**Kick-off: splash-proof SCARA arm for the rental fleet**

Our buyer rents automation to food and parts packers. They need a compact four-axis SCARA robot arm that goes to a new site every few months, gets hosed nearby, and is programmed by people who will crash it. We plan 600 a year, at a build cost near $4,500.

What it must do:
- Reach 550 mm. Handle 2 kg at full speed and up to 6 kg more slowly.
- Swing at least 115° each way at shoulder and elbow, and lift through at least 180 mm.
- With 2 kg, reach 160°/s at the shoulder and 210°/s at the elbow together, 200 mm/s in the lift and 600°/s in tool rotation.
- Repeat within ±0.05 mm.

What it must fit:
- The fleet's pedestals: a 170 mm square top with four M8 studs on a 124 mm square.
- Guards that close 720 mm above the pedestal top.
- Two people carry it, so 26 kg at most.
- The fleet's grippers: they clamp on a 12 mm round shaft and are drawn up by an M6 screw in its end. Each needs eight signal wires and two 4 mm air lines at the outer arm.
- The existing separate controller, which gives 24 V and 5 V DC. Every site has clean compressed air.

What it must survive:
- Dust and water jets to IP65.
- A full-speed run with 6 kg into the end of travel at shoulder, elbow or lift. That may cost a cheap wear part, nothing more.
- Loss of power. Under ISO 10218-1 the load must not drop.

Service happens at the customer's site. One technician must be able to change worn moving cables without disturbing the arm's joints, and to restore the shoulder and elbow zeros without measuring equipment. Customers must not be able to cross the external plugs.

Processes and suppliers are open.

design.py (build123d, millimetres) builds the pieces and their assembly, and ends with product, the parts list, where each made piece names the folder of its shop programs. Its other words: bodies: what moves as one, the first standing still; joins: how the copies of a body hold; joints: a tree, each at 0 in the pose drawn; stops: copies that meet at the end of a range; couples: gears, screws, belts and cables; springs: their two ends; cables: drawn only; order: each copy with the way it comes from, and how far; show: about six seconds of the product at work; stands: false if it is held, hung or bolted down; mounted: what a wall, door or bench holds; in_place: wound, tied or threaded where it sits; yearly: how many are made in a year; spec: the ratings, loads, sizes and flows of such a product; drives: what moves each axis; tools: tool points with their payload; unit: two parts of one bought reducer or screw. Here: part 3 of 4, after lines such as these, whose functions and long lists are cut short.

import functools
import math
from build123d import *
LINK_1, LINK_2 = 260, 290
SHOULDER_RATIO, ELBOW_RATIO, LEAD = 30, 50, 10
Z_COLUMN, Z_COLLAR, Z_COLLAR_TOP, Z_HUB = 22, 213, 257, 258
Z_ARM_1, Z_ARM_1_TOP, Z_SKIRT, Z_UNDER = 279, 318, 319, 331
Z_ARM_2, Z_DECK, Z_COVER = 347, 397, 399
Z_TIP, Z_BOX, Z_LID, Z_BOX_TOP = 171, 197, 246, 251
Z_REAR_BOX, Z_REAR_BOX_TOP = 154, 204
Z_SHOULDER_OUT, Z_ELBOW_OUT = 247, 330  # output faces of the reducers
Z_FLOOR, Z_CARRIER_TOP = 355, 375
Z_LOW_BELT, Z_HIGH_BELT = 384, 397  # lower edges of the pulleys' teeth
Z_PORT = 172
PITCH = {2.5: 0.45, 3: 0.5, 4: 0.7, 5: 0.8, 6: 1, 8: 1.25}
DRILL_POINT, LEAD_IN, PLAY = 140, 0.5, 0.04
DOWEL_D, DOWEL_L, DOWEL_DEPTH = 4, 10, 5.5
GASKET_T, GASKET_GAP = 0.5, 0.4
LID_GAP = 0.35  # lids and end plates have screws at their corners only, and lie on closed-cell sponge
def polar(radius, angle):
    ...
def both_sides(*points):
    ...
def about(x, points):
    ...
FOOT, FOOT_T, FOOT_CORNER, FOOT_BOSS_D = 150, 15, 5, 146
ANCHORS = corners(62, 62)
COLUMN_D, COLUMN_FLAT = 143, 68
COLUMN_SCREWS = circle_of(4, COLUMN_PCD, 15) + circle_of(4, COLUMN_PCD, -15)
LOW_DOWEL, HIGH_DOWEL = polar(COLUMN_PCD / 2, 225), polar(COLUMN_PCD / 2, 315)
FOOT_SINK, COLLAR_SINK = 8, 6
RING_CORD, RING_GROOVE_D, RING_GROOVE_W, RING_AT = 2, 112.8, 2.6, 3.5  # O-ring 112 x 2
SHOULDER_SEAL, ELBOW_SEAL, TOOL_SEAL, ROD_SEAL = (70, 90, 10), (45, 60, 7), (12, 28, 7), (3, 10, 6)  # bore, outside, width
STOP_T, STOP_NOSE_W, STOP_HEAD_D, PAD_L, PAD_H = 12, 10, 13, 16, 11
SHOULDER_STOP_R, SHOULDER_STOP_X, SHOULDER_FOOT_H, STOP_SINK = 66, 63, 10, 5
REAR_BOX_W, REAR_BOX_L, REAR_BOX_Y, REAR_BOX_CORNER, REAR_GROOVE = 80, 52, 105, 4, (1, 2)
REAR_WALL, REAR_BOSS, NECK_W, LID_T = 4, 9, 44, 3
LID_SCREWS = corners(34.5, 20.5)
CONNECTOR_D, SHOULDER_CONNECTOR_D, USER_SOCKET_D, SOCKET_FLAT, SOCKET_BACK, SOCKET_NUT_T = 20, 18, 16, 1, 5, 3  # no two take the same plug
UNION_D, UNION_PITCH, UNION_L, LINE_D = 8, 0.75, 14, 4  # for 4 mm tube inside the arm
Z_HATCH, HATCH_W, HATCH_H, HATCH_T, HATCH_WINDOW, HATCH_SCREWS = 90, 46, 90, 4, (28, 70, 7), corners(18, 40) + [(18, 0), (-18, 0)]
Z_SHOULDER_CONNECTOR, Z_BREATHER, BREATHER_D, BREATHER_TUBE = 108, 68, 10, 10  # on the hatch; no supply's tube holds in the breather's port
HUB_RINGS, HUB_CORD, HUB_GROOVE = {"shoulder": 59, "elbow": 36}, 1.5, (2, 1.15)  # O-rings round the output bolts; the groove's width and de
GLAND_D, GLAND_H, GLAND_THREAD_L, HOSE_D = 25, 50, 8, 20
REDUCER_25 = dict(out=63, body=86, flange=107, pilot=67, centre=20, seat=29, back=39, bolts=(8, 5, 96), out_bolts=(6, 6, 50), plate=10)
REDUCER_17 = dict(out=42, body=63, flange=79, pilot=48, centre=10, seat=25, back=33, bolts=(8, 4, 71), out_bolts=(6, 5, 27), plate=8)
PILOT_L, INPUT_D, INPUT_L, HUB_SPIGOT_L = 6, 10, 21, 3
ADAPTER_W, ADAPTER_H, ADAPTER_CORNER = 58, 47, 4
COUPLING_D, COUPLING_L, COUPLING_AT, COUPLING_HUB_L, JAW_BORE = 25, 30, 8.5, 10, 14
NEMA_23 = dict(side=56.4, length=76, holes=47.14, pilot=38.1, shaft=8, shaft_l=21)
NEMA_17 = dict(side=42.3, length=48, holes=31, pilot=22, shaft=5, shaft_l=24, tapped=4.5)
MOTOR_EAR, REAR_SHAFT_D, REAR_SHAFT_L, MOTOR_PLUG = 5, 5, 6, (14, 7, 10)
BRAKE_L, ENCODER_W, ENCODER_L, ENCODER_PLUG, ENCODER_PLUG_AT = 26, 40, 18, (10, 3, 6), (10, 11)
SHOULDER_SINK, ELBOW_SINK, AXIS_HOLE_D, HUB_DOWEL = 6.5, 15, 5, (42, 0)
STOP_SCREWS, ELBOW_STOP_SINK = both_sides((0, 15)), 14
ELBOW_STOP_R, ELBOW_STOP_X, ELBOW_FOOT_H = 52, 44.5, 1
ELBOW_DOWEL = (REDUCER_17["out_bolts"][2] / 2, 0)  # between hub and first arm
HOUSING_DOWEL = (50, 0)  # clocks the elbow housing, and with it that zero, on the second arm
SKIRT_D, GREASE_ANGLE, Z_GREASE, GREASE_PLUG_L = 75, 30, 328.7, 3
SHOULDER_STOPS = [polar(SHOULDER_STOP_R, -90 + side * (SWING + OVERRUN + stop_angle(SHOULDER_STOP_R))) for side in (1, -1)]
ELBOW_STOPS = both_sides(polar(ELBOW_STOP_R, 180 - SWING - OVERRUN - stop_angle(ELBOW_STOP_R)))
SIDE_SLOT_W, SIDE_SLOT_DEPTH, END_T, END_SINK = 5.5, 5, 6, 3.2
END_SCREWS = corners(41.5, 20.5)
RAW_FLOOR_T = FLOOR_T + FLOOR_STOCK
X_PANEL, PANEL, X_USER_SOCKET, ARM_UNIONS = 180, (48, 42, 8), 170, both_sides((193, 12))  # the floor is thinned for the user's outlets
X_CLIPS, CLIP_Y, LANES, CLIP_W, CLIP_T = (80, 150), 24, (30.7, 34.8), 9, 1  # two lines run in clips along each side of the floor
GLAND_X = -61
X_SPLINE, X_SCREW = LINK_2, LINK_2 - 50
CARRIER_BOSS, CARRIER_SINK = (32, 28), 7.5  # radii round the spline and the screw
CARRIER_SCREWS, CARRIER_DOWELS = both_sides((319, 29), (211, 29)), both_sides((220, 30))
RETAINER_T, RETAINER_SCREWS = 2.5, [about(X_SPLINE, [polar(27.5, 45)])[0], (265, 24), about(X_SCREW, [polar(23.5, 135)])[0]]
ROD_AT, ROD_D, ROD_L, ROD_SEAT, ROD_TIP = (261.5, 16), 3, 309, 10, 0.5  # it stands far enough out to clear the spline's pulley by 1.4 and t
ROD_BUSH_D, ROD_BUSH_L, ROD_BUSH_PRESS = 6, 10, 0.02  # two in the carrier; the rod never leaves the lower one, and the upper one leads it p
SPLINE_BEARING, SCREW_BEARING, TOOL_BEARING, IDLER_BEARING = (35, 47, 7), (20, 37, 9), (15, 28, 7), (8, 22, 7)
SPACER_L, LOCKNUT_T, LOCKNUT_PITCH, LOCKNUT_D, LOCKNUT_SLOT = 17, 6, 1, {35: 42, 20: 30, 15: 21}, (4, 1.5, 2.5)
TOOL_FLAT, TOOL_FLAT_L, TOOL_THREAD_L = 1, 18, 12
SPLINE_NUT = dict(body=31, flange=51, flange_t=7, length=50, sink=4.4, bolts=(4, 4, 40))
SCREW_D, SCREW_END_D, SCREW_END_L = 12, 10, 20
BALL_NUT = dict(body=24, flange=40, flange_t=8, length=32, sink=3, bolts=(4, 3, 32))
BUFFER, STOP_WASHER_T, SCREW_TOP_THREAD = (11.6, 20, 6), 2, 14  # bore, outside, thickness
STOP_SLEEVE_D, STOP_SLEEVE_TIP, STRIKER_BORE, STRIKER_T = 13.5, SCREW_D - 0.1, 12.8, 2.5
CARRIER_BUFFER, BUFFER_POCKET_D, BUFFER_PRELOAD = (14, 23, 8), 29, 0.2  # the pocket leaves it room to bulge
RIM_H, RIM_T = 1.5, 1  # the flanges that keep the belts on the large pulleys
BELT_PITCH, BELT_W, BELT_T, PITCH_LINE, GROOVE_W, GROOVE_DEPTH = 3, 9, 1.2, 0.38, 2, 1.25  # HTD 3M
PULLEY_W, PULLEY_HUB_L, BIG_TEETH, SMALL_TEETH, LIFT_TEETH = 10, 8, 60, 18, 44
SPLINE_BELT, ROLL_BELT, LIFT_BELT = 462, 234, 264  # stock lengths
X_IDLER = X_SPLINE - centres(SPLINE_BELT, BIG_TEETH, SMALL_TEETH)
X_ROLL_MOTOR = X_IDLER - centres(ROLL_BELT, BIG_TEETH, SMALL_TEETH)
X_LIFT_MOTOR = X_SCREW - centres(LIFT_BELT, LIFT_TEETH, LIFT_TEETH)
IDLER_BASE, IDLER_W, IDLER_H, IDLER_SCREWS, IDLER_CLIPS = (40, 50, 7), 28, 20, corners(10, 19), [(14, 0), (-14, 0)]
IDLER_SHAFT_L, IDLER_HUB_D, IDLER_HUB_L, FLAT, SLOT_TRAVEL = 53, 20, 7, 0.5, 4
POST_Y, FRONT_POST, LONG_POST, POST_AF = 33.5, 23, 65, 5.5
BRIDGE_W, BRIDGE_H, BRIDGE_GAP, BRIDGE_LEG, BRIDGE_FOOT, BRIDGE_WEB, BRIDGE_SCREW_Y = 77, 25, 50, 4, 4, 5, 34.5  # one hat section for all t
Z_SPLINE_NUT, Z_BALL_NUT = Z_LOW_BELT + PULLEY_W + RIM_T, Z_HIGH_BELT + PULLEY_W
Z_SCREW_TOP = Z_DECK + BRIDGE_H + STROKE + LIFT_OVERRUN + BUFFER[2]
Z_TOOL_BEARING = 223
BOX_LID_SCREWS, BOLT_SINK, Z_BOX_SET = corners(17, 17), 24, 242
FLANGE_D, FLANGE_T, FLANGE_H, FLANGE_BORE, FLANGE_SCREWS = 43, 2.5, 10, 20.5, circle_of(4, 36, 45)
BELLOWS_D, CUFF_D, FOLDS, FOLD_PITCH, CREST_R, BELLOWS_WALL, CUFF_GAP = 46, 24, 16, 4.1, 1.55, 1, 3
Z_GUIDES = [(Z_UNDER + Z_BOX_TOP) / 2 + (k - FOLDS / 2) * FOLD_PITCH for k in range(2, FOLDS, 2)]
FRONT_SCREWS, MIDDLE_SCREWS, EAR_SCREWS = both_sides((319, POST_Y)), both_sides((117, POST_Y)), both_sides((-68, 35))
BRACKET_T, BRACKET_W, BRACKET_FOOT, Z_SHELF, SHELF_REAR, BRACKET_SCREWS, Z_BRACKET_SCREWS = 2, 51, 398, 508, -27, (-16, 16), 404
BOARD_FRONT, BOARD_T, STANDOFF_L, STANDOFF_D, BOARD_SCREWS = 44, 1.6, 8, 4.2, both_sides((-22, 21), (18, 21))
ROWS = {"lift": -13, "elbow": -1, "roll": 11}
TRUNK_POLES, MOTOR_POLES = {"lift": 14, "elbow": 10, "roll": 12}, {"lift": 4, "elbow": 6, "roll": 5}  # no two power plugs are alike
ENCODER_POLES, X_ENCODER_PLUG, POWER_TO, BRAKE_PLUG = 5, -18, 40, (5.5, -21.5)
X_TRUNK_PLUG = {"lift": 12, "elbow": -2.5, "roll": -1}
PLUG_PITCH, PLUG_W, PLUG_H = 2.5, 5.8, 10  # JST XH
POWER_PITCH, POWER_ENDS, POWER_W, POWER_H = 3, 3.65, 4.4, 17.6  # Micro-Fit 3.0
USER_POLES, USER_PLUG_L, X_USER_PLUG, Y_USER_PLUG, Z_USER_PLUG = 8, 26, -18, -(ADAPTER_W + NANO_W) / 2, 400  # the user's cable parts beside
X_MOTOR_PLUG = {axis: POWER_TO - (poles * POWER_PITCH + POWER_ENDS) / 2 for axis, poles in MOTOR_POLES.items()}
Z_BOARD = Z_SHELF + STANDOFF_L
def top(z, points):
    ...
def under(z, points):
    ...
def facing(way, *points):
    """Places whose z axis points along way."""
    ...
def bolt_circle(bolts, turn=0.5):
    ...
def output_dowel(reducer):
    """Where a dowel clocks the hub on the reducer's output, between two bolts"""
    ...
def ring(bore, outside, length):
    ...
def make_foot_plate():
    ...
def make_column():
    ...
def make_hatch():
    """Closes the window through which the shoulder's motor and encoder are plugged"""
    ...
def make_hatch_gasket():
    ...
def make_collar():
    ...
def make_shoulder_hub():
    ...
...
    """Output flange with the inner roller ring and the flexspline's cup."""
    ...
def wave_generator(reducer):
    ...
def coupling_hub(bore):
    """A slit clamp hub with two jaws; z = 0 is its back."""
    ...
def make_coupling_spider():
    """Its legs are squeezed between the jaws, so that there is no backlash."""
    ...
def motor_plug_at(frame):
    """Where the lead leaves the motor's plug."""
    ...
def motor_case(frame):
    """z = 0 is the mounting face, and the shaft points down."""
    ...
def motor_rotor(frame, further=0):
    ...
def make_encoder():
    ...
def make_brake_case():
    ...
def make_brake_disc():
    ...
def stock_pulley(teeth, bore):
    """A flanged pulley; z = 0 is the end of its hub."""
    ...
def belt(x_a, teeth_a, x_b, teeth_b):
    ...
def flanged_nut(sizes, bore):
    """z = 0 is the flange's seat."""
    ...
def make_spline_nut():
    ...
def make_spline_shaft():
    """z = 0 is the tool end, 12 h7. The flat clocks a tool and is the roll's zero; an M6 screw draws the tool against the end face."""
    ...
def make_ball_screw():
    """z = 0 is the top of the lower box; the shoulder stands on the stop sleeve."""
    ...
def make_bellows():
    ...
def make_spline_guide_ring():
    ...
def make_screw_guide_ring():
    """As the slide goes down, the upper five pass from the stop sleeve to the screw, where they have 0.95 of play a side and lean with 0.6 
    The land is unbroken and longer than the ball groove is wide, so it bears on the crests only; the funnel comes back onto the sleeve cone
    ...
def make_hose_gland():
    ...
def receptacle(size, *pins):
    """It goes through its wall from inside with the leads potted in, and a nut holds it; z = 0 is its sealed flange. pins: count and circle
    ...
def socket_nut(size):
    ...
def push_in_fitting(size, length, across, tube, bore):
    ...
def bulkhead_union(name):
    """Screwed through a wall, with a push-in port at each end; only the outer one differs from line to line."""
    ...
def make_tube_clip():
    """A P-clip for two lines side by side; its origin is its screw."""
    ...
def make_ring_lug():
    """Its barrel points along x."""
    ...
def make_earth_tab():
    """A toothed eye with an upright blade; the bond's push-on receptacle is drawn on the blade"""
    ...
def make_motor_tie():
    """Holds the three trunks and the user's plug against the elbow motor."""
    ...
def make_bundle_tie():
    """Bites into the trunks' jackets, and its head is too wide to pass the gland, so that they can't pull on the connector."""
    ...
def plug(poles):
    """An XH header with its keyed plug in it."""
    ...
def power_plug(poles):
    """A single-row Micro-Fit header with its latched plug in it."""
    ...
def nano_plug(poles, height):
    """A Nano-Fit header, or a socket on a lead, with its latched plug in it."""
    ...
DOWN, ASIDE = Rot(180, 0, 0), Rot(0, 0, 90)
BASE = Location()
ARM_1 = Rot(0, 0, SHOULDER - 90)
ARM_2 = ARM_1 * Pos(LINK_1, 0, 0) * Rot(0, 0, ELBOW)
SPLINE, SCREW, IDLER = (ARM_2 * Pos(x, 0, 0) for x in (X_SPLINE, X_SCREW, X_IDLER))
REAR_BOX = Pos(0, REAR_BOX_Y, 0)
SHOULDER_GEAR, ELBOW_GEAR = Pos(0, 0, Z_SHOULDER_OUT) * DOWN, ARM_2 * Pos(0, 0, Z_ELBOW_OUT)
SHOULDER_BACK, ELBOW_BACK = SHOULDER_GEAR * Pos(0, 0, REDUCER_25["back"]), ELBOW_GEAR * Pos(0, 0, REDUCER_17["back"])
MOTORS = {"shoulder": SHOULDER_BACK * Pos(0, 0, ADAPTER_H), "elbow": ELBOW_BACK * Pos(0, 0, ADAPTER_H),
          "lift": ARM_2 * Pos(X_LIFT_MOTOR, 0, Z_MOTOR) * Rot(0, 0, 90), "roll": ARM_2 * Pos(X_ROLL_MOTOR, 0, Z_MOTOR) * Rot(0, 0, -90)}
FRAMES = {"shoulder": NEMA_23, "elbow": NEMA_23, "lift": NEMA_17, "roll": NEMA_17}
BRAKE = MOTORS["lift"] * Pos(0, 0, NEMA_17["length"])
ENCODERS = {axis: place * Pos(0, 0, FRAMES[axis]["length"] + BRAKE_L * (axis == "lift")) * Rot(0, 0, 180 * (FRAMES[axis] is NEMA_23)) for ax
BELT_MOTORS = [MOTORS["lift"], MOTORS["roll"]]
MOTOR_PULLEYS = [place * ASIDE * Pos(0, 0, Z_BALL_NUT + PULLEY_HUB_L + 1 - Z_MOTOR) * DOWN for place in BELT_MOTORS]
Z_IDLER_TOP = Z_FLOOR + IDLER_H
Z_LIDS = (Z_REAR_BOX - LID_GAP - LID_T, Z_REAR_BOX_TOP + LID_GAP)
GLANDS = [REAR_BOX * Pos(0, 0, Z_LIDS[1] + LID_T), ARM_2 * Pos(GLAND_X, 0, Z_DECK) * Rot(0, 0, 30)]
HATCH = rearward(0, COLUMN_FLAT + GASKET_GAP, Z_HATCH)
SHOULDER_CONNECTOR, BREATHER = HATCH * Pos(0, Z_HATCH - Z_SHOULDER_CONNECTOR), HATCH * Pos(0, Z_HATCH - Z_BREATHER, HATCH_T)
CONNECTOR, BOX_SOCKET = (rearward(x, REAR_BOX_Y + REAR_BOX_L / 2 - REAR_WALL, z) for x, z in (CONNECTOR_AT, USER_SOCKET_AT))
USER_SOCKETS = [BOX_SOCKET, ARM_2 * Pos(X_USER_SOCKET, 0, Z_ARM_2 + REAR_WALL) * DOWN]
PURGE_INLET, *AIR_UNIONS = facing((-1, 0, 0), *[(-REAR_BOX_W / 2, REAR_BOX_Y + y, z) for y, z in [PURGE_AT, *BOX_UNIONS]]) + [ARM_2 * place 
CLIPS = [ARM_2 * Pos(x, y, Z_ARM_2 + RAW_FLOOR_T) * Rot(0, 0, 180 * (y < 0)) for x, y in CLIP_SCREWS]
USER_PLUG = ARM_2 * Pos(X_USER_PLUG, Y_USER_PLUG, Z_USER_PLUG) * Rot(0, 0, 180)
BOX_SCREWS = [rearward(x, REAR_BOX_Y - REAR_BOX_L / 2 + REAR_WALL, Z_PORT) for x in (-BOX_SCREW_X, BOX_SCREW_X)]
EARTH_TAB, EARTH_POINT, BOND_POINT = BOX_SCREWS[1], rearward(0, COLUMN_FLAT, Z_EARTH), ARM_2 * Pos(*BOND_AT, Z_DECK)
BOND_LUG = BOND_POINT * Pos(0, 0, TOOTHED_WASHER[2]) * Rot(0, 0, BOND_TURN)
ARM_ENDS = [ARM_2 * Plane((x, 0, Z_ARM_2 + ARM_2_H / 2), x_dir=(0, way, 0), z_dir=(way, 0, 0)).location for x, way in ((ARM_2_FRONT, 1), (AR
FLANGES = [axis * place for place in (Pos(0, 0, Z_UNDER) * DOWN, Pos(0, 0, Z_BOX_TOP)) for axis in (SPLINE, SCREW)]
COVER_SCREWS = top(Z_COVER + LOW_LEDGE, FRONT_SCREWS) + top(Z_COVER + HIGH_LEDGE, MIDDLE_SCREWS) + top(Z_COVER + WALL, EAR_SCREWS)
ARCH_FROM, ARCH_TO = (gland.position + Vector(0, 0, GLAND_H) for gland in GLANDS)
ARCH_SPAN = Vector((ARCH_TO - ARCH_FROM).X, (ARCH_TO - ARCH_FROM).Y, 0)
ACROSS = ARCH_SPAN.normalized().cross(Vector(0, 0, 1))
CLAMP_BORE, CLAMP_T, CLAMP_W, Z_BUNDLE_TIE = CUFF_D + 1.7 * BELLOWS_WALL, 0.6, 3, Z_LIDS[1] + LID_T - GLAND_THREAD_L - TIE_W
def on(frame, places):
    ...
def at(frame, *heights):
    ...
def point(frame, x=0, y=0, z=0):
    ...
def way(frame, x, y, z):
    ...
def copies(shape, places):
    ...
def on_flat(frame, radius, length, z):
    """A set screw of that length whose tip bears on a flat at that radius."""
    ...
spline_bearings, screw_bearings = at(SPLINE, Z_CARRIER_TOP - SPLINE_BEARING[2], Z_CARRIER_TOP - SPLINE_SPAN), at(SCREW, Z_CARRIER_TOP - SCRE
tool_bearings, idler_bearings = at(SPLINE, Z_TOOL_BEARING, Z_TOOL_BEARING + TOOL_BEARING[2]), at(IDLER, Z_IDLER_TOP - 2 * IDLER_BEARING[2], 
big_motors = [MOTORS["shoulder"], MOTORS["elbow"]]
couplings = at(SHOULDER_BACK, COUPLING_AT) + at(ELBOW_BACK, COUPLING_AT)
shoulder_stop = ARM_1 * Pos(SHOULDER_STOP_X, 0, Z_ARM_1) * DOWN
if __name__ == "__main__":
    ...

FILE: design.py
    elbow_stop = ARM_1 * Pos(LINK_1 - ELBOW_STOP_X, 0, Z_ARM_1_TOP)
    pads = [stop * Pos(0, side * STOP_NOSE_W / 2, foot + PAD_H / 2) * Rot(-side * 90, 0, 0) for stop, foot in ((shoulder_stop, SHOULDER_FOOT_H), (elbow_stop, ELBOW_FOOT_H)) for side in (1, -1)]
    dowels = [frame * Pos(*at, z - DOWEL_L / 2) for frame, at, z in (
        (BASE, LOW_DOWEL, Z_COLUMN), (BASE, HIGH_DOWEL, Z_COLLAR), (ARM_1, HUB_DOWEL, Z_ARM_1), *[(ARM_2, at, Z_ARM_2) for at in CARRIER_DOWELS],
        (ARM_1, output_dowel(REDUCER_25), Z_SHOULDER_OUT), (ARM_1 * Pos(LINK_1, 0), ELBOW_DOWEL, Z_ARM_1_TOP), (ARM_1 * Pos(LINK_1, 0), output_dowel(REDUCER_17), Z_ELBOW_OUT),
        (ARM_2, HOUSING_DOWEL, Z_ARM_2))]
    board_top, flat_8, flat_5 = Z_BOARD + BOARD_T, IDLER_BEARING[0] / 2 - FLAT, NEMA_17["shaft"] / 2 - FLAT
    assembly = Compound(children=[
        Pos(0, 0, 0) * make_foot_plate(),  # Foot plate-1
        *copies(make_anchor_stud(), top(STUD_L, ANCHORS)),  # Anchor stud
        *copies(ring(*SPRING_WASHER), top(FOOT_T + WASHERS[8][2], ANCHORS)),  # Anchor spring washer
        *copies(ring(*WASHERS[8]), top(FOOT_T, ANCHORS)),  # Anchor washer
        *copies(nut(8, 13, 6.8), top(FOOT_T + WASHERS[8][2] + SPRING_WASHER[2], ANCHORS)),  # Anchor nut
        Pos(0, 0, Z_COLUMN) * make_column(),  # Column-1
        *copies(cap_screw(5, 25), under(FOOT_SINK, COLUMN_SCREWS)),  # Foot screw
        *copies(o_ring(112, RING_CORD), at(BASE, Z_COLUMN + RING_AT, Z_COLLAR - RING_AT)),  # Column O-ring
        Pos(0, 0, Z_COLLAR) * make_collar(),  # Collar-1

        *copies(cap_screw(5, 50), top(Z_COLLAR_TOP - COLLAR_SINK, COLUMN_SCREWS)),  # Collar screw
        *copies(cap_screw(8, 12), top(Z_COLLAR_TOP, SHOULDER_STOPS)),  # Shoulder stop screw
        *copies(make_dowel(), dowels),  # Dowel
        Pos(0, 0, Z_COLLAR_TOP) * DOWN * lip_seal(*SHOULDER_SEAL),  # Shoulder seal-1
        SHOULDER_GEAR * reducer_housing(REDUCER_25),  # Shoulder reducer housing-1
        ARM_1 * SHOULDER_GEAR * reducer_output(REDUCER_25),  # Shoulder reducer output-1
        SHOULDER_GEAR * wave_generator(REDUCER_25),  # Shoulder wave generator-1
        SHOULDER_BACK * make_shoulder_adapter(),  # Shoulder adapter-1
        *copies(cap_screw(5, 30), on(SHOULDER_BACK, top(REDUCER_25["plate"], bolt_circle(REDUCER_25["bolts"])))),  # Shoulder reducer screw
        *copies(coupling_hub(INPUT_D), couplings),  # Reducer coupling hub
        *copies(make_coupling_spider(), [place * Pos(0, 0, COUPLING_HUB_L) for place in couplings]),  # Coupling spider
        *copies(coupling_hub(NEMA_23["shaft"]), [place * Pos(0, 0, COUPLING_L) * ASIDE * DOWN for place in couplings]),  # Motor coupling hub
        *copies(motor_case(NEMA_23), big_motors),  # Arm motor stator
        *copies(motor_rotor(NEMA_23), big_motors),  # Arm motor rotor
        *copies(make_encoder(), [ENCODERS["shoulder"], ENCODERS["elbow"]]),  # Arm encoder
        *copies(cap_screw(4, 12), [motor * place for motor in big_motors for place in top(MOTOR_EAR, motor_holes(NEMA_23))]),  # Arm motor screw
        HATCH * Pos(0, 0, -(GASKET_GAP + GASKET_T) / 2) * make_hatch_gasket(),  # Hatch gasket-1
        HATCH * make_hatch(),  # Hatch-1
        *copies(cap_screw(3, 10), on(HATCH, top(HATCH_T, HATCH_SCREWS))),  # Hatch screw
        SHOULDER_CONNECTOR * receptacle(SHOULDER_CONNECTOR_D, (8, 9), (1, 0)),  # Shoulder connector-1
        SHOULDER_CONNECTOR * Pos(0, 0, HATCH_T) * socket_nut(SHOULDER_CONNECTOR_D),  # Shoulder connector nut-1
        BREATHER * push_in_fitting(BREATHER_D, 6, 17, BREATHER_TUBE, 6),  # Breather-1
        REAR_BOX * Pos(0, 0, Z_REAR_BOX) * make_rear_box(),  # Rear box-1
        Pos(0, COLUMN_FLAT + (GASKET_GAP + GASKET_T) / 2, Z_PORT) * Rot(90, 0, 0) * make_neck_gasket(),  # Neck gasket-1
        *copies(cap_screw(5, 25), [BOX_SCREWS[0], EARTH_TAB * Pos(0, 0, TAB[2])]),  # Rear box screw
        EARTH_TAB * make_earth_tab(),  # Earth tab-1
        *copies(ring(*TOOTHED_WASHER), [EARTH_POINT, BOND_POINT]),  # Toothed washer
        EARTH_POINT * Pos(0, 0, TOOTHED_WASHER[2]) * ring(*WASHERS[4]),  # Earth washer-1
        BOND_LUG * make_ring_lug(),  # Bond lug-1
        *copies(cap_screw(4, 8), [EARTH_POINT * Pos(0, 0, TOOTHED_WASHER[2] + WASHERS[4][2]), BOND_LUG * Pos(0, 0, LUG[2])]),  # Earth screw
        CONNECTOR * receptacle(CONNECTOR_D, (16, 13), (10, 8), (3, 3)),  # Connector-1
        CONNECTOR * Pos(0, 0, REAR_WALL) * socket_nut(CONNECTOR_D),  # Connector nut-1
        *copies(receptacle(USER_SOCKET_D, (7, 7), (1, 0)), USER_SOCKETS),  # User socket
        *copies(socket_nut(USER_SOCKET_D), [place * Pos(0, 0, REAR_WALL) for place in USER_SOCKETS]),  # User socket nut
        PURGE_INLET * bulkhead_union("Purge inlet"),  # Purge inlet-1
        *copies(bulkhead_union("Air union"), AIR_UNIONS[1:3]),  # Air union
        *copies(bulkhead_union("Second air union"), AIR_UNIONS[::3]),  # Second air union
        *copies(make_lid_gasket(), at(REAR_BOX, Z_REAR_BOX - (LID_GAP + GASKET_T) / 2, Z_REAR_BOX_TOP + (LID_GAP - GASKET_T) / 2)),  # Lid gasket
        REAR_BOX * Pos(0, 0, Z_LIDS[0]) * make_bottom_lid(),  # Bottom lid-1
        REAR_BOX * Pos(0, 0, Z_LIDS[1]) * make_top_lid(),  # Top lid-1
        *copies(cap_screw(3, 10), on(REAR_BOX, under(Z_LIDS[0], LID_SCREWS) + top(Z_LIDS[1] + LID_T, LID_SCREWS))),  # Lid screw
        *copies(make_hose_gland(), GLANDS),  # Hose gland
        REAR_BOX * Pos(0, 0, Z_LIDS[1]) * DOWN * nut(GLAND_D, 30, 4.5),  # Gland nut-1
        ARM_1 * Pos(0, 0, Z_SHOULDER_OUT) * make_shoulder_hub(),  # Shoulder hub-1
        Pos(0, 0, Z_SHOULDER_OUT + HUB_GROOVE[1] / 2) * o_ring(HUB_RINGS["shoulder"], HUB_CORD),  # Shoulder O-ring-1
        ARM_1 * Pos(0, 0, Z_ARM_1) * make_first_arm(),  # First arm-1
        *copies(cap_screw(6, 75), on(ARM_1, top(Z_ARM_1_TOP - SHOULDER_SINK, bolt_circle(REDUCER_25["out_bolts"])))),  # Shoulder screw
        shoulder_stop * make_shoulder_stop(),  # Shoulder stop-1
        *copies(cap_screw(5, 20), on(shoulder_stop, top(SHOULDER_FOOT_H - STOP_SINK, STOP_SCREWS))),  # Shoulder block screw
        *copies(make_stop_pad(), pads),  # Stop pad
        elbow_stop * make_elbow_stop(),  # Elbow stop-1
        *copies(cap_screw(5, 25), on(elbow_stop, under(Z_ARM_1 + ELBOW_STOP_SINK - Z_ARM_1_TOP, STOP_SCREWS))),  # Elbow block screw
        ARM_1 * Pos(LINK_1, 0, Z_ARM_1_TOP) * make_elbow_hub(),  # Elbow hub-1
        ARM_1 * Pos(LINK_1, 0, Z_ELBOW_OUT - HUB_GROOVE[1] / 2) * o_ring(HUB_RINGS["elbow"], HUB_CORD),  # Elbow O-ring-1
        *copies(cap_screw(5, 45), on(ARM_1, under(Z_ARM_1 + ELBOW_SINK, about(LINK_1, bolt_circle(REDUCER_17["out_bolts"]))))),  # Elbow screw
        ARM_1 * Pos(LINK_1, 0, Z_ELBOW_OUT) * reducer_output(REDUCER_17),  # Elbow reducer output-1
        ELBOW_GEAR * reducer_housing(REDUCER_17),  # Elbow reducer housing-1
        ELBOW_GEAR * wave_generator(REDUCER_17),  # Elbow wave generator-1
        ELBOW_BACK * make_elbow_adapter(),  # Elbow adapter-1
        *copies(cap_screw(4, 30), on(ELBOW_BACK, top(REDUCER_17["plate"], bolt_circle(REDUCER_17["bolts"])))),  # Elbow reducer screw
        ARM_2 * Pos(0, 0, Z_SKIRT) * make_elbow_housing(),  # Elbow housing-1
        ARM_2 * Pos(0, 0, Z_SKIRT + 0.5) * lip_seal(*ELBOW_SEAL),  # Elbow seal-1
        on_flat(ARM_2 * Rot(0, 0, GREASE_ANGLE), SKIRT_D / 2 - GREASE_PLUG_L, GREASE_PLUG_L, Z_GREASE) * set_screw(4, GREASE_PLUG_L),  # Grease plug-1
        *copies(cap_screw(8, 12), on(ARM_2, under(Z_UNDER, ELBOW_STOPS))),  # Elbow stop screw
        ARM_2 * Pos(0, 0, Z_ARM_2) * make_second_arm(),  # Second arm-1
        *copies(make_tube_clip(), CLIPS),  # Tube clip
        *copies(cap_screw(4, 6), [clip * Pos(0, 0, 2 * CLIP_T) for clip in CLIPS]),  # Clip screw
        *copies(make_end_gasket(), [end * Pos(0, 0, (LID_GAP - GASKET_T) / 2) for end in ARM_ENDS]),  # End gasket
        *copies(make_end_plate(), [end * Pos(0, 0, LID_GAP) for end in ARM_ENDS]),  # End plate
        *copies(cap_screw(3, 10), [end * place for end in ARM_ENDS for place in top(LID_GAP + END_T - END_SINK, END_SCREWS)]),  # End screw
        ARM_2 * Pos(0, 0, Z_UNDER) * make_nut_carrier(),  # Nut carrier-1
        *copies(cap_screw(5, 16), on(ARM_2, under(Z_UNDER + CARRIER_SINK, CARRIER_SCREWS))),  # Carrier screw
        *copies(make_bearing_retainer(), [ARM_2 * Pos(0, 0, Z_CARRIER_TOP), ARM_2 * Pos(0, 0, Z_CARRIER_TOP + RETAINER_T) * DOWN]),  # Bearing retainer
        *copies(cap_screw(3, 8), on(ARM_2, top(Z_CARRIER_TOP + RETAINER_T, both_sides(*RETAINER_SCREWS)))),  # Retainer screw
        ARM_2 * Pos(*ROD_AT, Z_UNDER) * lip_seal(*ROD_SEAL),  # Rod seal-1
        *copies(ring(ROD_D + 2 * PLAY, ROD_BUSH_D + ROD_BUSH_PRESS, ROD_BUSH_L), at(ARM_2 * Pos(*ROD_AT), Z_UNDER + ROD_SEAL[2], Z_CARRIER_TOP - ROD_BUSH_L)),  # Rod bush
        SPLINE * Pos(0, 0, Z_CARRIER_TOP) * make_spline_sleeve(),  # Spline sleeve-1
        *copies(inner_ring(*SPLINE_BEARING), spline_bearings),  # Spline bearing inner ring
        *copies(outer_ring(*SPLINE_BEARING), spline_bearings),  # Spline bearing outer ring
        spline_bearings[0] * Pos(0, 0, -SPACER_L) * make_inner_spacer(),  # Inner spacer-1
        spline_bearings[0] * Pos(0, 0, -SPACER_L) * make_outer_spacer(),  # Outer spacer-1
        spline_bearings[1] * DOWN * make_spline_locknut(),  # Spline locknut-1
        SPLINE * Pos(0, 0, Z_LOW_BELT) * make_spline_pulley(),  # Spline pulley-1
        SPLINE * Pos(0, 0, Z_SPLINE_NUT - RIM_T) * make_belt_flange(),  # Belt flange-1
        SPLINE * Pos(0, 0, Z_SPLINE_NUT) * make_spline_nut(),  # Spline nut-1
        *copies(cap_screw(4, 14), on(SPLINE, top(Z_SPLINE_NUT + SPLINE_NUT["flange_t"] - SPLINE_NUT["sink"], bolt_circle(SPLINE_NUT["bolts"])))),  # Spline nut screw
        SPLINE * Pos(0, 0, Z_TIP) * make_spline_shaft(),  # Spline shaft-1
        SCREW * Pos(0, 0, Z_CARRIER_TOP) * make_lift_sleeve(),  # Lift sleeve-1
        *copies(inner_ring(*SCREW_BEARING), screw_bearings),  # Lift bearing inner ring
        *copies(outer_ring(*SCREW_BEARING), screw_bearings),  # Lift bearing outer ring
        screw_bearings[1] * DOWN * make_lift_locknut(),  # Lift locknut-1
        SCREW * Pos(0, 0, Z_HIGH_BELT) * make_lift_pulley(),  # Lift pulley-1
        SCREW * Pos(0, 0, Z_BALL_NUT) * flanged_nut(BALL_NUT, SCREW_D),  # Ball nut-1
        *copies(cap_screw(3, 25), on(SCREW, top(Z_BALL_NUT + BALL_NUT["flange_t"] - BALL_NUT["sink"], bolt_circle(BALL_NUT["bolts"])))),  # Ball nut screw
        SCREW * Pos(0, 0, Z_BOX_TOP) * make_ball_screw(),  # Ball screw-1
        SCREW * Pos(0, 0, Z_SCREW_TOP - BUFFER[2]) * make_buffer(),  # Buffer-1
        SCREW * Pos(0, 0, Z_SCREW_TOP) * ring(6.4, BUFFER[1], STOP_WASHER_T),  # Stop washer-1
        SCREW * Pos(0, 0, Z_SCREW_TOP + STOP_WASHER_T) * make_button_screw(),  # Stop washer screw-1
        SCREW * Pos(0, 0, Z_BOX_TOP) * make_stop_sleeve(),  # Stop sleeve-1
        SCREW * Pos(0, 0, Z_UNDER) * make_striker_plate(),  # Striker plate-1
        SCREW * Pos(0, 0, Z_UNDER + STRIKER_T - BUFFER_PRELOAD) * make_carrier_buffer(),  # Carrier buffer-1
        *copies(make_bellows_flange(), FLANGES),  # Bellows flange
        *copies(cap_screw(2.5, 6), [flange * place for flange in FLANGES for place in top(FLANGE_T, FLANGE_SCREWS)]),  # Flange screw
        *copies(make_bellows(), [axis * Pos(0, 0, Z_BOX_TOP + CUFF_GAP) for axis in (SPLINE, SCREW)]),  # Bellows
        *copies(make_spline_guide_ring(), at(SPLINE, *Z_GUIDES)),  # Spline guide ring
        *copies(make_screw_guide_ring(), at(SCREW, *Z_GUIDES)),  # Screw guide ring
        *copies(ring(CLAMP_BORE, CLAMP_BORE + 2 * CLAMP_T, CLAMP_W), [flange * Pos(0, 0, CUFF_GAP + 0.2) for flange in FLANGES]),  # Bellows clamp
        ARM_2 * Pos(0, 0, Z_BOX) * make_lower_box(),  # Lower box-1
        SPLINE * Pos(0, 0, Z_LID) * make_box_lid(),  # Box lid-1
        *copies(make_countersunk_screw(), on(SPLINE, top(Z_BOX_TOP, BOX_LID_SCREWS))),  # Box lid screw
        *copies(inner_ring(*TOOL_BEARING), tool_bearings),  # Tool bearing inner ring
        *copies(outer_ring(*TOOL_BEARING), tool_bearings),  # Tool bearing outer ring
        tool_bearings[1] * Pos(0, 0, TOOL_BEARING[2]) * make_thrust_ring(),  # Thrust ring-1
        tool_bearings[0] * DOWN * make_tool_locknut(),  # Tool locknut-1
        SPLINE * Pos(0, 0, Z_BOX + 0.5) * lip_seal(*TOOL_SEAL),  # Tool seal-1
        SCREW * Pos(0, 0, Z_BOX + BOLT_SINK) * DOWN * ring(*BOLT_SEAL),  # Bolt seal washer-1
        SCREW * Pos(0, 0, Z_BOX + BOLT_SINK - BOLT_SEAL[2]) * DOWN * cap_screw(5, 20),  # Screw end bolt-1
        on_flat(SCREW * Rot(0, 0, 180), SCREW_END_D / 2 - FLAT, 16, Z_BOX_SET) * set_screw(5, 16),  # Box set screw-1
        ARM_2 * Pos(*ROD_AT, Z_BOX_TOP - ROD_SEAT) * make_guide_rod(),  # Guide rod-1
        IDLER * Pos(0, 0, Z_FLOOR) * make_idler_housing(),  # Idler housing-1
        *copies(ring(*WASHERS[4]), on(IDLER, top(Z_FLOOR + IDLER_BASE[2], IDLER_SCREWS))),  # Idler washer
        *copies(cap_screw(4, 12), on(IDLER, top(Z_FLOOR + IDLER_BASE[2] + WASHERS[4][2], IDLER_SCREWS))),  # Idler screw
        *copies(inner_ring(*IDLER_BEARING), idler_bearings),  # Idler bearing inner ring
        *copies(outer_ring(*IDLER_BEARING), idler_bearings),  # Idler bearing outer ring
        *copies(ring(*LARGE_WASHER), on(IDLER, top(Z_IDLER_TOP, IDLER_CLIPS))),  # Bearing washer
        *copies(cap_screw(3, 6), on(IDLER, top(Z_IDLER_TOP + LARGE_WASHER[2], IDLER_CLIPS))),  # Bearing screw
        idler_bearings[0] * ASIDE * make_idler_shaft(),  # Idler shaft-1
        IDLER * Pos(0, 0, Z_IDLER_TOP) * ASIDE * stock_pulley(SMALL_TEETH, IDLER_BEARING[0]),  # Idler pinion-1
        IDLER * Pos(0, 0, Z_HIGH_BELT) * ASIDE * make_idler_wheel(),  # Idler wheel-1
        *copies(set_screw(3, 4), [on_flat(place, flat_5, 4, PULLEY_HUB_L / 2) for place in MOTOR_PULLEYS] + [on_flat(IDLER * ASIDE, flat_8, 4, z) for z in (Z_IDLER_TOP + PULLEY_HUB_L / 2, Z_BALL_NUT + IDLER_HUB_L / 2)]),  # Pulley set screw
        *copies(post(FRONT_POST), on(ARM_2, top(Z_DECK, FRONT_SCREWS))),  # Front post
        *copies(post(LONG_POST), on(ARM_2, top(Z_DECK, MIDDLE_SCREWS))),  # Long post
        *copies(make_motor_bridge(), [ARM_2 * Pos(x, 0, Z_DECK) for x in (X_LIFT_MOTOR, X_ROLL_MOTOR)]),  # Motor bridge
        SCREW * Pos(0, 0, Z_DECK) * make_stop_bridge(),  # Stop bridge-1
        *copies(ring(*WASHERS[4]), on(ARM_2, top(Z_DECK + BRIDGE_FOOT, BRIDGE_SCREWS))),  # Bridge washer
        *copies(cap_screw(4, 12), on(ARM_2, top(Z_DECK + BRIDGE_FOOT + WASHERS[4][2], BRIDGE_SCREWS))),  # Bridge screw
        *copies(cap_screw(3, 8), [motor * place for motor in BELT_MOTORS for place in under(-BRIDGE_WEB, motor_holes(NEMA_17))]),  # Belt motor screw
        MOTORS["lift"] * motor_case(NEMA_17),  # Lift motor stator-1
        MOTORS["lift"] * ASIDE * motor_rotor(NEMA_17, BRAKE_L),  # Lift motor rotor-1
        BRAKE * make_brake_case(),  # Brake case-1
        BRAKE * ASIDE * make_brake_disc(),  # Brake disc-1
        ENCODERS["lift"] * make_encoder(),  # Lift encoder-1
        MOTORS["roll"] * motor_case(NEMA_17),  # Roll motor stator-1
        MOTORS["roll"] * ASIDE * motor_rotor(NEMA_17),  # Roll motor rotor-1
        ENCODERS["roll"] * make_encoder(),  # Roll encoder-1
        MOTOR_PULLEYS[0] * stock_pulley(LIFT_TEETH, NEMA_17["shaft"]),  # Lift motor pulley-1
        MOTOR_PULLEYS[1] * stock_pulley(SMALL_TEETH, NEMA_17["shaft"]),  # Roll motor pulley-1
        SCREW * Pos(0, 0, Z_HIGH_BELT + 0.5) * belt(X_SCREW, LIFT_TEETH, X_LIFT_MOTOR, LIFT_TEETH),  # Lift belt-1
        SPLINE * Pos(0, 0, Z_LOW_BELT + 0.5) * belt(X_SPLINE, BIG_TEETH, X_IDLER, SMALL_TEETH),  # Spline belt-1
        IDLER * Pos(0, 0, Z_HIGH_BELT + 0.5) * belt(X_IDLER, BIG_TEETH, X_ROLL_MOTOR, SMALL_TEETH),  # Roll belt-1
        ARM_2 * Pos(0, 0, Z_SHELF) * make_harness_bracket(),  # Harness bracket-1
        MOTORS["elbow"] * Pos(0, 0, MOTOR_EAR - TIE_W) * make_motor_tie(),  # Motor tie-1
        Plane((0, REAR_BOX_Y, Z_BUNDLE_TIE), x_dir=ACROSS, z_dir=(0, 0, 1)).location * make_bundle_tie(),  # Bundle tie-1
        *copies(cap_screw(4, 8), on(ARM_2, facing((1, 0, 0), *[(ADAPTER_W / 2 + BRACKET_T, y, Z_BRACKET_SCREWS) for y in BRACKET_SCREWS]))),  # Bracket screw
        *copies(ring(3, STANDOFF_D, STANDOFF_L), on(ARM_2, top(Z_SHELF, BOARD_SCREWS))),  # Standoff
        ARM_2 * Pos(0, 0, Z_BOARD) * make_junction_board(),  # Junction board-1
        *copies(cap_screw(3, 6), on(ARM_2, top(board_top, BOARD_SCREWS))),  # Board screw
        ARM_2 * Pos(X_TRUNK_PLUG["lift"], ROWS["lift"], board_top) * nano_plug(TRUNK_POLES["lift"], POWER_H),  # Lift trunk plug-1
        ARM_2 * Pos(X_TRUNK_PLUG["elbow"], ROWS["elbow"], board_top) * nano_plug(TRUNK_POLES["elbow"], POWER_H),  # Elbow trunk plug-1
        ARM_2 * Pos(X_TRUNK_PLUG["roll"], ROWS["roll"], board_top) * nano_plug(TRUNK_POLES["roll"], POWER_H),  # Roll trunk plug-1
        ARM_2 * Pos(X_MOTOR_PLUG["lift"], ROWS["lift"], board_top) * power_plug(MOTOR_POLES["lift"]),  # Lift motor plug-1
        ARM_2 * Pos(X_MOTOR_PLUG["elbow"], ROWS["elbow"], board_top) * power_plug(MOTOR_POLES["elbow"]),  # Elbow motor plug-1
        ARM_2 * Pos(X_MOTOR_PLUG["roll"], ROWS["roll"], board_top) * power_plug(MOTOR_POLES["roll"]),  # Roll motor plug-1
        *copies(plug(ENCODER_POLES), on(ARM_2, top(board_top, [(X_ENCODER_PLUG, y) for y in ROWS.values()]))),  # Encoder plug
        ARM_2 * Pos(*BRAKE_PLUG, board_top) * plug(2),  # Brake plug-1
        USER_PLUG * nano_plug(USER_POLES, USER_PLUG_L),  # User plug-1
        ARM_2 * Pos(0, 0, Z_DECK) * make_cover_gasket(),  # Cover gasket-1
        ARM_2 * Pos(0, 0, Z_COVER) * make_cover(),  # Cover-1

        *copies(ring(*SEAL_WASHER), on(ARM_2, COVER_SCREWS)),  # Seal washer
        *copies(cap_screw(3, 10), [ARM_2 * place * Pos(0, 0, SEAL_WASHER[2]) for place in COVER_SCREWS]),  # Cover screw
    ])


# ================================================================ cables
# The hose's arch: share of the way from gland to gland, height, slope, and the link that it goes with.
ARCH = [(0.06, 460, 80, "base"), (0.57, 604, 0, "first arm"), (0.94, 535, -66, "second arm")]
MOTOR_LEAD_D, SIGNAL_LEAD_D, LINE_OUT, LINE_Y = 4, 3, 4.5, 36
BOND_IN, Z_BOND_BOX, Z_BOND = 6.5, 188, 385.3  # inward in the hose; its heights in the rear box and under the deck
# Place in the hose; x and side at which it rises by the elbow motor; heights under the deck and over the board
TRUNKS = {"lift": (-1, TRUNK_X, 1, 379, 572), "elbow": (0, -TRUNK_X, 1, 384.5, 566), "roll": (1, TRUNK_X, -1, 379, 566)}
# Place in the hose, across and outward; side and height at which it passes the elbow; its lane on the floor, and the x at which it starts down to it
LINES = {"air 1": (-1, -1, 1, 381.5, 1, 36), "air 2": (1, 1, -1, 377.3, 1, 24), "user": (-1, 1, -1, 381.5, 0, 36), "purge": (1, -1, 1, 377.3, 0, 24)}
RAMP_L, X_USER_LEAD, Z_CLIP = 33, 6.5, Z_ARM_2 + RAW_FLOOR_T + CLIP_T + LINE_D / 2


def bent(body, points, diameter):
    """Points and directions of a cable that rounds the corners of a path at three diameters' radius."""
    points = [Vector(*p) for p in points]
    ways = [(b - a).normalized() for a, b in zip(points, points[1:])]
    through = [(points[0], ways[0])]
    for corner, into, out in zip(points[1:], ways, ways[1:]):
        reach = 3.05 * diameter * math.tan(math.radians(into.get_angle(out) / 2))
        through += [(corner - into * reach, into), (corner + out * reach, out)]
    through.append((points[-1], ways[-1]))
    return [[body, list(p), list(d)] for (p, d), (before, _) in zip(through, [(None, None)] + through) if before is None or (p - before).length > 1]


def arch(aside, outward=0):
    ahead, up = ARCH_SPAN.normalized(), Vector(0, 0, 1)
    middle = [("base", ARCH_FROM, 90), *[(body, Vector(ARCH_FROM.X, ARCH_FROM.Y, z) + ARCH_SPAN * share, angle) for share, z, angle, body in ARCH], ("second arm", ARCH_TO, -90)]
    return [[body, list(at + ACROSS * aside + (up * cos - ahead * sin) * outward), list(ahead * cos + up * sin)] for body, at, angle in middle for cos, sin in [polar(1, angle)]]


def through_hose(way_up, start, z, path, diameter):
    """From a socket in the rear box, through the hose, and at that height along a path in the second arm."""
    foot, head = way_up[0][1], way_up[-1][1]
    box = [start, (*foot[:2], start[2]), (*foot[:2], Z_BUNDLE_TIE + TIE_W / 2), foot]
    return bent("base", box, diameter) + way_up[1:-1] + bent("second arm", [head, (*head[:2], z), *in_arm(*path)], diameter)


def in_arm(*points):
    return [point(ARM_2, *p) for p in points]


def into_plug(x, y, z, height=PLUG_H):
    return [(x, y, z), (x, y, Z_BOARD + BOARD_T + height)]


def trunk(axis):
    place, x, side, z, over = TRUNKS[axis]
    path = [(-40, TRUNK_Y * side, z), (x, TRUNK_Y * side, z), (x, 31 * side, over), *into_plug(X_TRUNK_PLUG[axis], ROWS[axis], over, POWER_H)]
    return {"d": TRUNK_D, "finish": "grey plastic", "through": through_hose(arch(place * TRUNK_PITCH), point(CONNECTOR, -TRUNK_PITCH * place, 0, -SOCKET_BACK), z, path, TRUNK_D)}


def line(name, finish, start, *path):
    aside, outward, side, z, _, _ = LINES[name]
    return {"d": LINE_D, "finish": finish, "through": through_hose(arch(aside * TRUNK_PITCH / 2, outward * LINE_OUT), start, z, [(-45, LINE_Y * side, z), *path], LINE_D)}


def along_floor(name):
    """Down from beside the elbow, and through both clips."""
    _, _, side, z, lane, x = LINES[name]
    return [(x, LINE_Y * side, z), (x + RAMP_L, LANES[lane] * side, Z_CLIP), (X_CLIPS[1] + 10, LANES[lane] * side, Z_CLIP)]


def to_outlet(name, x, y, height):
    """From the floor over into an outlet, 9 mm and more under the spline's belt."""
    floor, z = along_floor(name), Z_ARM_2 + height
    return [*floor, (x - abs(y), 0.8 * floor[-1][1], z + 3.1 * LINE_D), (x, y, z + 3.1 * LINE_D), (x, y, z)]


def user_lead():
    """It stays in the arm: from the user's plug to the socket in the floor."""
    y, z, low = Y_USER_PLUG, Z_USER_PLUG + USER_PLUG_L, LINES["user"][3]
    path = [(X_USER_PLUG, y, z), (X_USER_PLUG, y, z + 15), (X_USER_LEAD, y, z + 15), (X_USER_LEAD, y, Z_USER_PLUG + 8), (X_USER_LEAD, -LINE_Y, Z_USER_PLUG - 2), (X_USER_LEAD, -LINE_Y, low)]
    return {"d": LINE_D, "finish": "black plastic", "through": bent("second arm", in_arm(*path, *to_outlet("user", X_USER_SOCKET, 0, REAR_WALL + SOCKET_BACK)), LINE_D)}


def earth_bond():
    way_up, tab = arch(0, -BOND_IN), [point(EARTH_TAB, TAB_AT, 0, TAB[3] + out) for out in (0, 9)]
    foot, head, lug = way_up[0][1], way_up[-1][1], [point(BOND_LUG, LUG[3] + out, 0, BARREL_D / 2) for out in (12, 0)]
    box = [*tab, (*tab[1][:2], Z_BOND_BOX), (foot[0] + 14, foot[1] - 12, Z_BOND_BOX), (*foot[:2], Z_BOND_BOX), foot]
    arm = [head, (*head[:2], Z_BOND), *in_arm((GLAND_X, LINE_Y, Z_BOND), (-8, LINE_Y, Z_BOND)), *lug]
    return {"d": BOND_D, "finish": "#9acd32 plastic", "through": bent("base", box, BOND_D) + way_up[1:-1] + bent("second arm", arm, BOND_D)}


def motor_lead(axis, reach, *path):
    x, y, z = motor_plug_at(FRAMES[axis])
    out = [point(MOTORS[axis], x, y, z), point(MOTORS[axis], *((x, y, z + reach) if FRAMES[axis] is NEMA_23 else (x, y + reach, z)))]
    return lead(axis, MOTOR_LEAD_D, "orange plastic", out, path)


def encoder_lead(axis, reach, *path):
    (x, z), face = ENCODER_PLUG_AT, ENCODER_W / 2 + ENCODER_PLUG[1]
    return lead(axis, SIGNAL_LEAD_D, "green plastic", [point(ENCODERS[axis], x, y, z) for y in (face, face + reach)], path)


def lead(axis, diameter, finish, out, path):
    body, path = ("base", list(path)) if axis == "shoulder" else ("second arm", in_arm(*path))
    return {"d": diameter, "finish": finish, "through": bent(body, out + path, diameter)}


def to_motor_plug(axis, z):
    return into_plug(X_MOTOR_PLUG[axis], ROWS[axis], z, POWER_H)


def to_hatch(side, low):
    """A loop of slack, so that the hatch comes off with its leads plugged in."""
    return [(38 * side, 30, low), (38 * side, 30, Z_SHOULDER_CONNECTOR), (2.5 * side, 38, Z_SHOULDER_CONNECTOR), point(SHOULDER_CONNECTOR, 2.5 * side, 0, -SOCKET_BACK)]


BRAKE_LEAD = [point(BRAKE, 0, NEMA_17["side"] / 2 + MOTOR_PLUG[1] + out, BRAKE_L / 2) for out in (0, 14)]


# ================================================================ product
AL, EXTRUDED, STEEL, SATIN = "aluminium 6061-T6", "aluminium 6063-T6", "steel C45", "aluminium"
UP, BELOW_IT = [0, 0, 1], [0, 0, -1]
AXES = list(MOTORS)


def made(name, material, finish, **more):
    return {name: {"folder": name.lower().replace(" ", "_"), "material": material, "finish": finish, **more}}


def bought(name, what, finish=None, grams=None, **more):
    return {name: {"bought": what, **({"finish": finish} if finish else {}), **({"grams": grams} if grams else {}), **more}}


def thread(male, size, low, high, points=((0, 0),), pitch=None):
    return [{"male": male, "d": size, "pitch": pitch or PITCH[size], "from": [x, y, low], "to": [x, y, high]} for x, y in points]


def cap_screws(names):
    return {name: {"bought": f"ISO4762 {size}", "finish": "stainless steel"} for name, size in names.items()}


def bearing(name, what, grams):
    return {**bought(f"{name} bearing inner ring", what, "steel", round(0.3 * grams)), **bought(f"{name} bearing outer ring", what, "steel", round(0.7 * grams))}


def reducer_unit(name, what, reducer, grams):
    return {**bought(f"{name} reducer housing", what, "blackened steel", grams[0]),
            **bought(f"{name} reducer output", what, "steel", grams[1], threads=thread(False, reducer["out_bolts"][1], 0, 13, bolt_circle(reducer["out_bolts"]))),
            **bought(f"{name} wave generator", what, "steel", grams[2])}


def motor_unit(name, what, frame, grams):
    threads = {"threads": thread(False, 3, 0, frame["tapped"], motor_holes(frame))} if frame is NEMA_17 else {}
    return {**bought(f"{name} motor stator", what, "black paint", grams[0], **threads), **bought(f"{name} motor rotor", what, "steel", grams[1]), **bought(f"{name} encoder", what, "black plastic", 40)}


def socket_unit(name, size, poles, amperes, grams):
    return {**bought(name, f"round rear-mounted panel receptacle M{size} x 1, {poles} poles, {amperes} A, IP67", "nickel", grams, threads=thread(True, size, 0, REAR_WALL + SOCKET_NUT_T + 1, pitch=1)),
            **bought(f"{name} nut", f"panel nut M{size} x 1", "nickel", round(size / 5), threads=thread(False, size, 0, SOCKET_NUT_T, pitch=1))}


def pulley_unit(name, teeth, bore, grams):
    screw = {"male": False, "d": 3, "pitch": PITCH[3], "from": [8, 0, PULLEY_HUB_L / 2], "to": [bore / 2, 0, PULLEY_HUB_L / 2]}
    return bought(name, f"timing pulley HTD 3M, {teeth} teeth, flanged, bore {bore}", SATIN, grams, threads=[screw])


def n(name, *numbers):
    """Copies of a piece: these numbers, or all of a range."""
    return [f"{name}-{k}" for number in numbers or [1] for k in (number if isinstance(number, range) else [number])]


def upto(last, first=1):
    return range(first, last + 1)


def each(*names):
    return [copy for name in names for copy in n(name)]


def rings(name, *numbers):
    return n(f"{name} bearing inner ring", *numbers) + n(f"{name} bearing outer ring", *numbers)


def coupling(k):
    return n("Reducer coupling hub", k) + n("Coupling spider", k) + n("Motor coupling hub", k)


def put(what, comes_from=None, travel=None):
    return {"put": what, **({"from": comes_from, "travel": travel} if comes_from else {})}


def group(name, *steps):
    return {"group": name, "steps": list(steps)}


def hinge(name, on_body, moves, frame, z=0, **more):
    return {"name": name, "type": "hinge", "on": on_body, "moves": moves, "at": point(frame, z=z), "axis": UP, **more}


ROTORS = {"shoulder": "Arm motor rotor-1", "elbow": "Arm motor rotor-2", "lift": "Lift motor rotor-1", "roll": "Roll motor rotor-1"}
STATORS = {axis: copy.replace("rotor", "stator") for axis, copy in ROTORS.items()}
ENCODER_OF = {axis: copy.replace("motor rotor", "encoder") for axis, copy in ROTORS.items()}
POWER_PLUGS = {f"{axis.title()} {kind} plug": (series, poles)
               for kind, series, plugs in (("trunk", "Nano-Fit dual-row", TRUNK_POLES), ("motor", "Micro-Fit 3.0 single-row", MOTOR_POLES)) for axis, poles in plugs.items()}
BOARD_PLUGS = each(*POWER_PLUGS, "Brake plug") + n("Encoder plug", upto(3))
ABSOLUTE = "with battery-less multi-turn absolute encoder"
LIFT_MOTOR = f"stepper motor NEMA 17, 42 x 48, 24 V 3 A, 0.63 ohm, 1 mH, 0.5 N m, {ABSOLUTE} and spring-applied brake 2 W, 0.4 N m"
BALL_SPLINE = "solid ball spline 16 with flanged nut, black chromed, ends machined"
BELLOWS = f"round rubber bellows, cuffs {CUFF_D}, outside {BELLOWS_D}, {FOLDS} folds, with {len(Z_GUIDES)} guide rings"
GUIDE_RINGS = [n(f"{shaft} guide ring", upto(len(Z_GUIDES))) for shaft in ("Spline", "Screw")]
CARRIER_OF = {axis: "base" if axis == "shoulder" else "second arm" for axis in AXES}
AHEAD, BEHIND, LEFT, RIGHT = (way(ARM_2, *v) for v in ((1, 0, 0), (-1, 0, 0), (0, 1, 0), (0, -1, 0)))


def end_steps(k, out):
    return [put(n("End gasket", k), out, 10), put(n("End plate", k), out, 10), put(n("End screw", upto(4 * k, 4 * k - 3)), out, 20)]


def motor_steps(axis):
    """The motor as bought, with its coupling hub, or with its bridge, pulley and belt."""
    k, front = AXES.index(axis) + 1, way(MOTORS[axis], 0, 0, -1)
    steps = [put([STATORS[axis], ROTORS[axis], ENCODER_OF[axis]] + each("Brake case", "Brake disc") * (axis == "lift"))]
    if k > 2:
        steps += [put(n("Motor bridge", k - 2), front, 30), put(n("Belt motor screw", upto(4 * k - 8, 4 * k - 11)), front, 30),
                  put(n(f"{axis.title()} motor pulley"), front, 30), put(n("Pulley set screw", k - 2), way(MOTORS[axis] * ASIDE, 1, 0, 0), 40),
                  {"put": n(f"{axis.title()} belt"), "in_place": "wound"}]
    else:
        steps += [put(n("Motor coupling hub", k), front, 25)]
    return group(f"{axis} motor", *steps)


product = {
    "name": "Four-axis SCARA arm, 550 mm reach, splash-proof",
    "yearly": 600,
    "pieces": {
        **made("Foot plate", AL, SATIN), **made("Column", EXTRUDED, SATIN), **made("Collar", AL, "chrome"), **made("Shoulder hub", AL, SATIN),
        **made("Shoulder adapter", AL, SATIN), **made("Rear box", EXTRUDED, SATIN), **made("Top lid", "aluminium 5052-H32", SATIN), **made("Bottom lid", "aluminium 5052-H32", SATIN),
        **made("Lid gasket", "foam", "black foam"), **made("Neck gasket", "rubber NBR", "black rubber"),
        **made("Hatch", "aluminium 5052-H32", SATIN), **made("Hatch gasket", "rubber NBR", "black rubber"),
        **made("First arm", AL, SATIN), **made("Shoulder stop", STEEL, "nickel"), **made("Elbow stop", STEEL, "nickel"),
        **made("Stop pad", "TPU", "#cdbb92 rubber"),
        **made("Elbow hub", AL, SATIN), **made("Elbow housing", AL, SATIN), **made("Elbow adapter", AL, SATIN),
        **made("Second arm", EXTRUDED, SATIN), **made("End plate", AL, SATIN), **made("End gasket", "foam", "black foam"), **made("Nut carrier", AL, SATIN),
        **made("Bearing retainer", "stainless steel 304", "stainless steel"),
        **{k: v for name, size, span in (("Spline", SPLINE_BEARING[0], SPLINE_SPAN), ("Lift", SCREW_BEARING[0], SCREW_SPAN))
           for k, v in made(f"{name} sleeve", STEEL, "blackened steel", threads=thread(True, size, -span - LOCKNUT_T, 1.5 - span, pitch=LOCKNUT_PITCH)).items()},
        **{k: v for name, size in (("Spline", SPLINE_BEARING[0]), ("Lift", SCREW_BEARING[0]), ("Tool", TOOL_BEARING[0]))
           for k, v in made(f"{name} locknut", STEEL, "blackened steel", threads=thread(False, size, 0, LOCKNUT_T, pitch=LOCKNUT_PITCH)).items()},
        **made("Inner spacer", STEEL, "blackened steel"), **made("Outer spacer", STEEL, "blackened steel"), **made("Spline pulley", AL, SATIN), **made("Lift pulley", AL, SATIN),
        **made("Idler wheel", AL, SATIN), **made("Idler shaft", STEEL, "blackened steel"), **made("Idler housing", AL, SATIN), **made("Belt flange", "stainless steel 304", "stainless steel"),
        **made("Motor bridge", EXTRUDED, SATIN), **made("Stop bridge", EXTRUDED, SATIN),
        **made("Lower box", AL, SATIN), **made("Box lid", AL, SATIN), **made("Thrust ring", STEEL, "blackened steel"),
        **made("Stop sleeve", "stainless steel 304", "stainless steel"), **made("Striker plate", "stainless steel 304", "stainless steel"), **made("Carrier buffer", "rubber NBR", "black rubber"),
        **made("Buffer", "rubber NBR", "black rubber"), **made("Guide rod", "stainless spring steel 301", "stainless steel"), **made("Bellows flange", "stainless steel 303", "stainless steel"),
        **made("Cover", "ABS", "#eeebe3 plastic"), **made("Cover gasket", "foam", "black foam"),
        **made("Junction board", "FR4", "green"), **made("Harness bracket", "steel DC01", "zinc steel"),
        **reducer_unit("Shoulder", f"strain wave reducer, size 25, {SHOULDER_RATIO}:1, with crossed-roller output bearing and input shaft", REDUCER_25, (950, 420, 180)),
        **reducer_unit("Elbow", f"strain wave reducer, size 17, {ELBOW_RATIO}:1, with crossed-roller output bearing and input shaft", REDUCER_17, (460, 160, 80)),
        **motor_unit("Arm", f"stepper motor NEMA 23, 56 x 76, 24 V 4.2 A, 0.4 ohm, 1.8 mH, 2.3 N m, {ABSOLUTE}", NEMA_23, (760, 290)),
        **motor_unit("Lift", LIFT_MOTOR, NEMA_17, (260, 105)), **bought("Brake case", LIFT_MOTOR, "zinc steel", 180), **bought("Brake disc", LIFT_MOTOR, "steel", 15),
        **motor_unit("Roll", f"stepper motor NEMA 17, 42 x 48, 24 V 3 A, 0.63 ohm, 1 mH, 0.5 N m, {ABSOLUTE}", NEMA_17, (260, 100)),
        **bought("Reducer coupling hub", "clamp hub for a jaw coupling 25 x 30, bore 10", SATIN, 13), **bought("Motor coupling hub", "clamp hub for a jaw coupling 25 x 30, bore 8", SATIN, 14),
        **bought("Coupling spider", "backlash-free spider for a jaw coupling 25 x 30, 5 N m", "red plastic", 2, material="TPU"),
        **bought("Ball screw", "ball screw 12 x 10 with flanged nut, ends machined", "steel", 320,
                 threads=thread(False, 5, -SCREW_END_L, 12 - SCREW_END_L) + thread(False, 6, Z_SCREW_TOP - Z_BOX_TOP, Z_SCREW_TOP - Z_BOX_TOP - SCREW_TOP_THREAD)),
        **bought("Ball nut", "ball screw 12 x 10 with flanged nut, ends machined", "steel", 125),
        **bought("Spline shaft", BALL_SPLINE, "blackened steel", 650,
                 threads=thread(True, TOOL_BEARING[0], Z_TOOL_BEARING - LOCKNUT_T - 1 - Z_TIP, Z_TOOL_BEARING + 1 - Z_TIP, pitch=LOCKNUT_PITCH) + thread(False, 6, 0, TOOL_THREAD_L)),
        **bought("Spline nut", BALL_SPLINE, "steel", 230),
        # Each pair is matched and stands back to back: its preload is ground into the rings, and the locknut only clamps them.
        # Shim rings under the retainers and the box lid take up the seats' depth, and are not drawn
        **bearing("Spline", "open matched angular-contact ball bearing 7807, 35 x 47 x 7", 29), **bearing("Lift", "open matched angular-contact ball bearing 7904, 20 x 37 x 9", 36),
        **bearing("Tool", "open matched angular-contact ball bearing 7902, 15 x 28 x 7", 16), **bearing("Idler", "BEARING 608", 12),
        **pulley_unit("Idler pinion", SMALL_TEETH, 8, 9), **pulley_unit("Roll motor pulley", SMALL_TEETH, 5, 10), **pulley_unit("Lift motor pulley", LIFT_TEETH, 5, 45),
        **{k: v for name, length in (("Lift", LIFT_BELT), ("Spline", SPLINE_BELT), ("Roll", ROLL_BELT))
           for k, v in bought(f"{name} belt", f"toothed belt HTD {length}-3M-{BELT_W}", "black rubber", round(length / 45), material="rubber").items()},
        **{k: v for name, size, grams in (("Shoulder", SHOULDER_SEAL, 35), ("Elbow", ELBOW_SEAL, 12), ("Tool", TOOL_SEAL, 6), ("Rod", ROD_SEAL, 1))
           for k, v in bought(f"{name} seal", "lip seal {} x {} x {}".format(*size), "black rubber", grams, material="rubber NBR").items()},
        **bought("Column O-ring", "ORING 112x2"), **{k: v for axis, bore in HUB_RINGS.items() for k, v in bought(f"{axis.title()} O-ring", f"ORING {bore}x{HUB_CORD}").items()},
        **bought("Dowel", "ISO2338 4x10"), **bought("Rod bush", f"sintered bronze bush {ROD_D} x {ROD_BUSH_D} x {ROD_BUSH_L}", "bronze", 1.4, material="sintered bronze"),
        **bought("Bellows", BELLOWS, "black rubber", 55, material="rubber CR"),
        **{k: v for shaft in ("Spline", "Screw") for k, v in bought(f"{shaft} guide ring", BELLOWS, "black plastic", 1.5, material="acetal (POM)").items()},
        **bought("Bellows clamp", "stepless crimp band 26 x 3", "stainless steel", 0.9, material="stainless steel 304"),
        **bought("Hose gland", "swivel hose gland M25 x 1.5 with bend relief and sealing ring, IP67", "black plastic", 28, material="PA6", threads=thread(True, GLAND_D, 0, -GLAND_THREAD_L, pitch=1.5)),
        **bought("Gland nut", "gland locknut M25 x 1.5", "black plastic", 3, material="PA6", threads=thread(False, GLAND_D, 0, 4.5, pitch=1.5)),
        **socket_unit("Connector", CONNECTOR_D, 29, 5, 30), **socket_unit("Shoulder connector", SHOULDER_CONNECTOR_D, 9, 5, 24), **socket_unit("User socket", USER_SOCKET_D, USER_POLES, 2, 18),
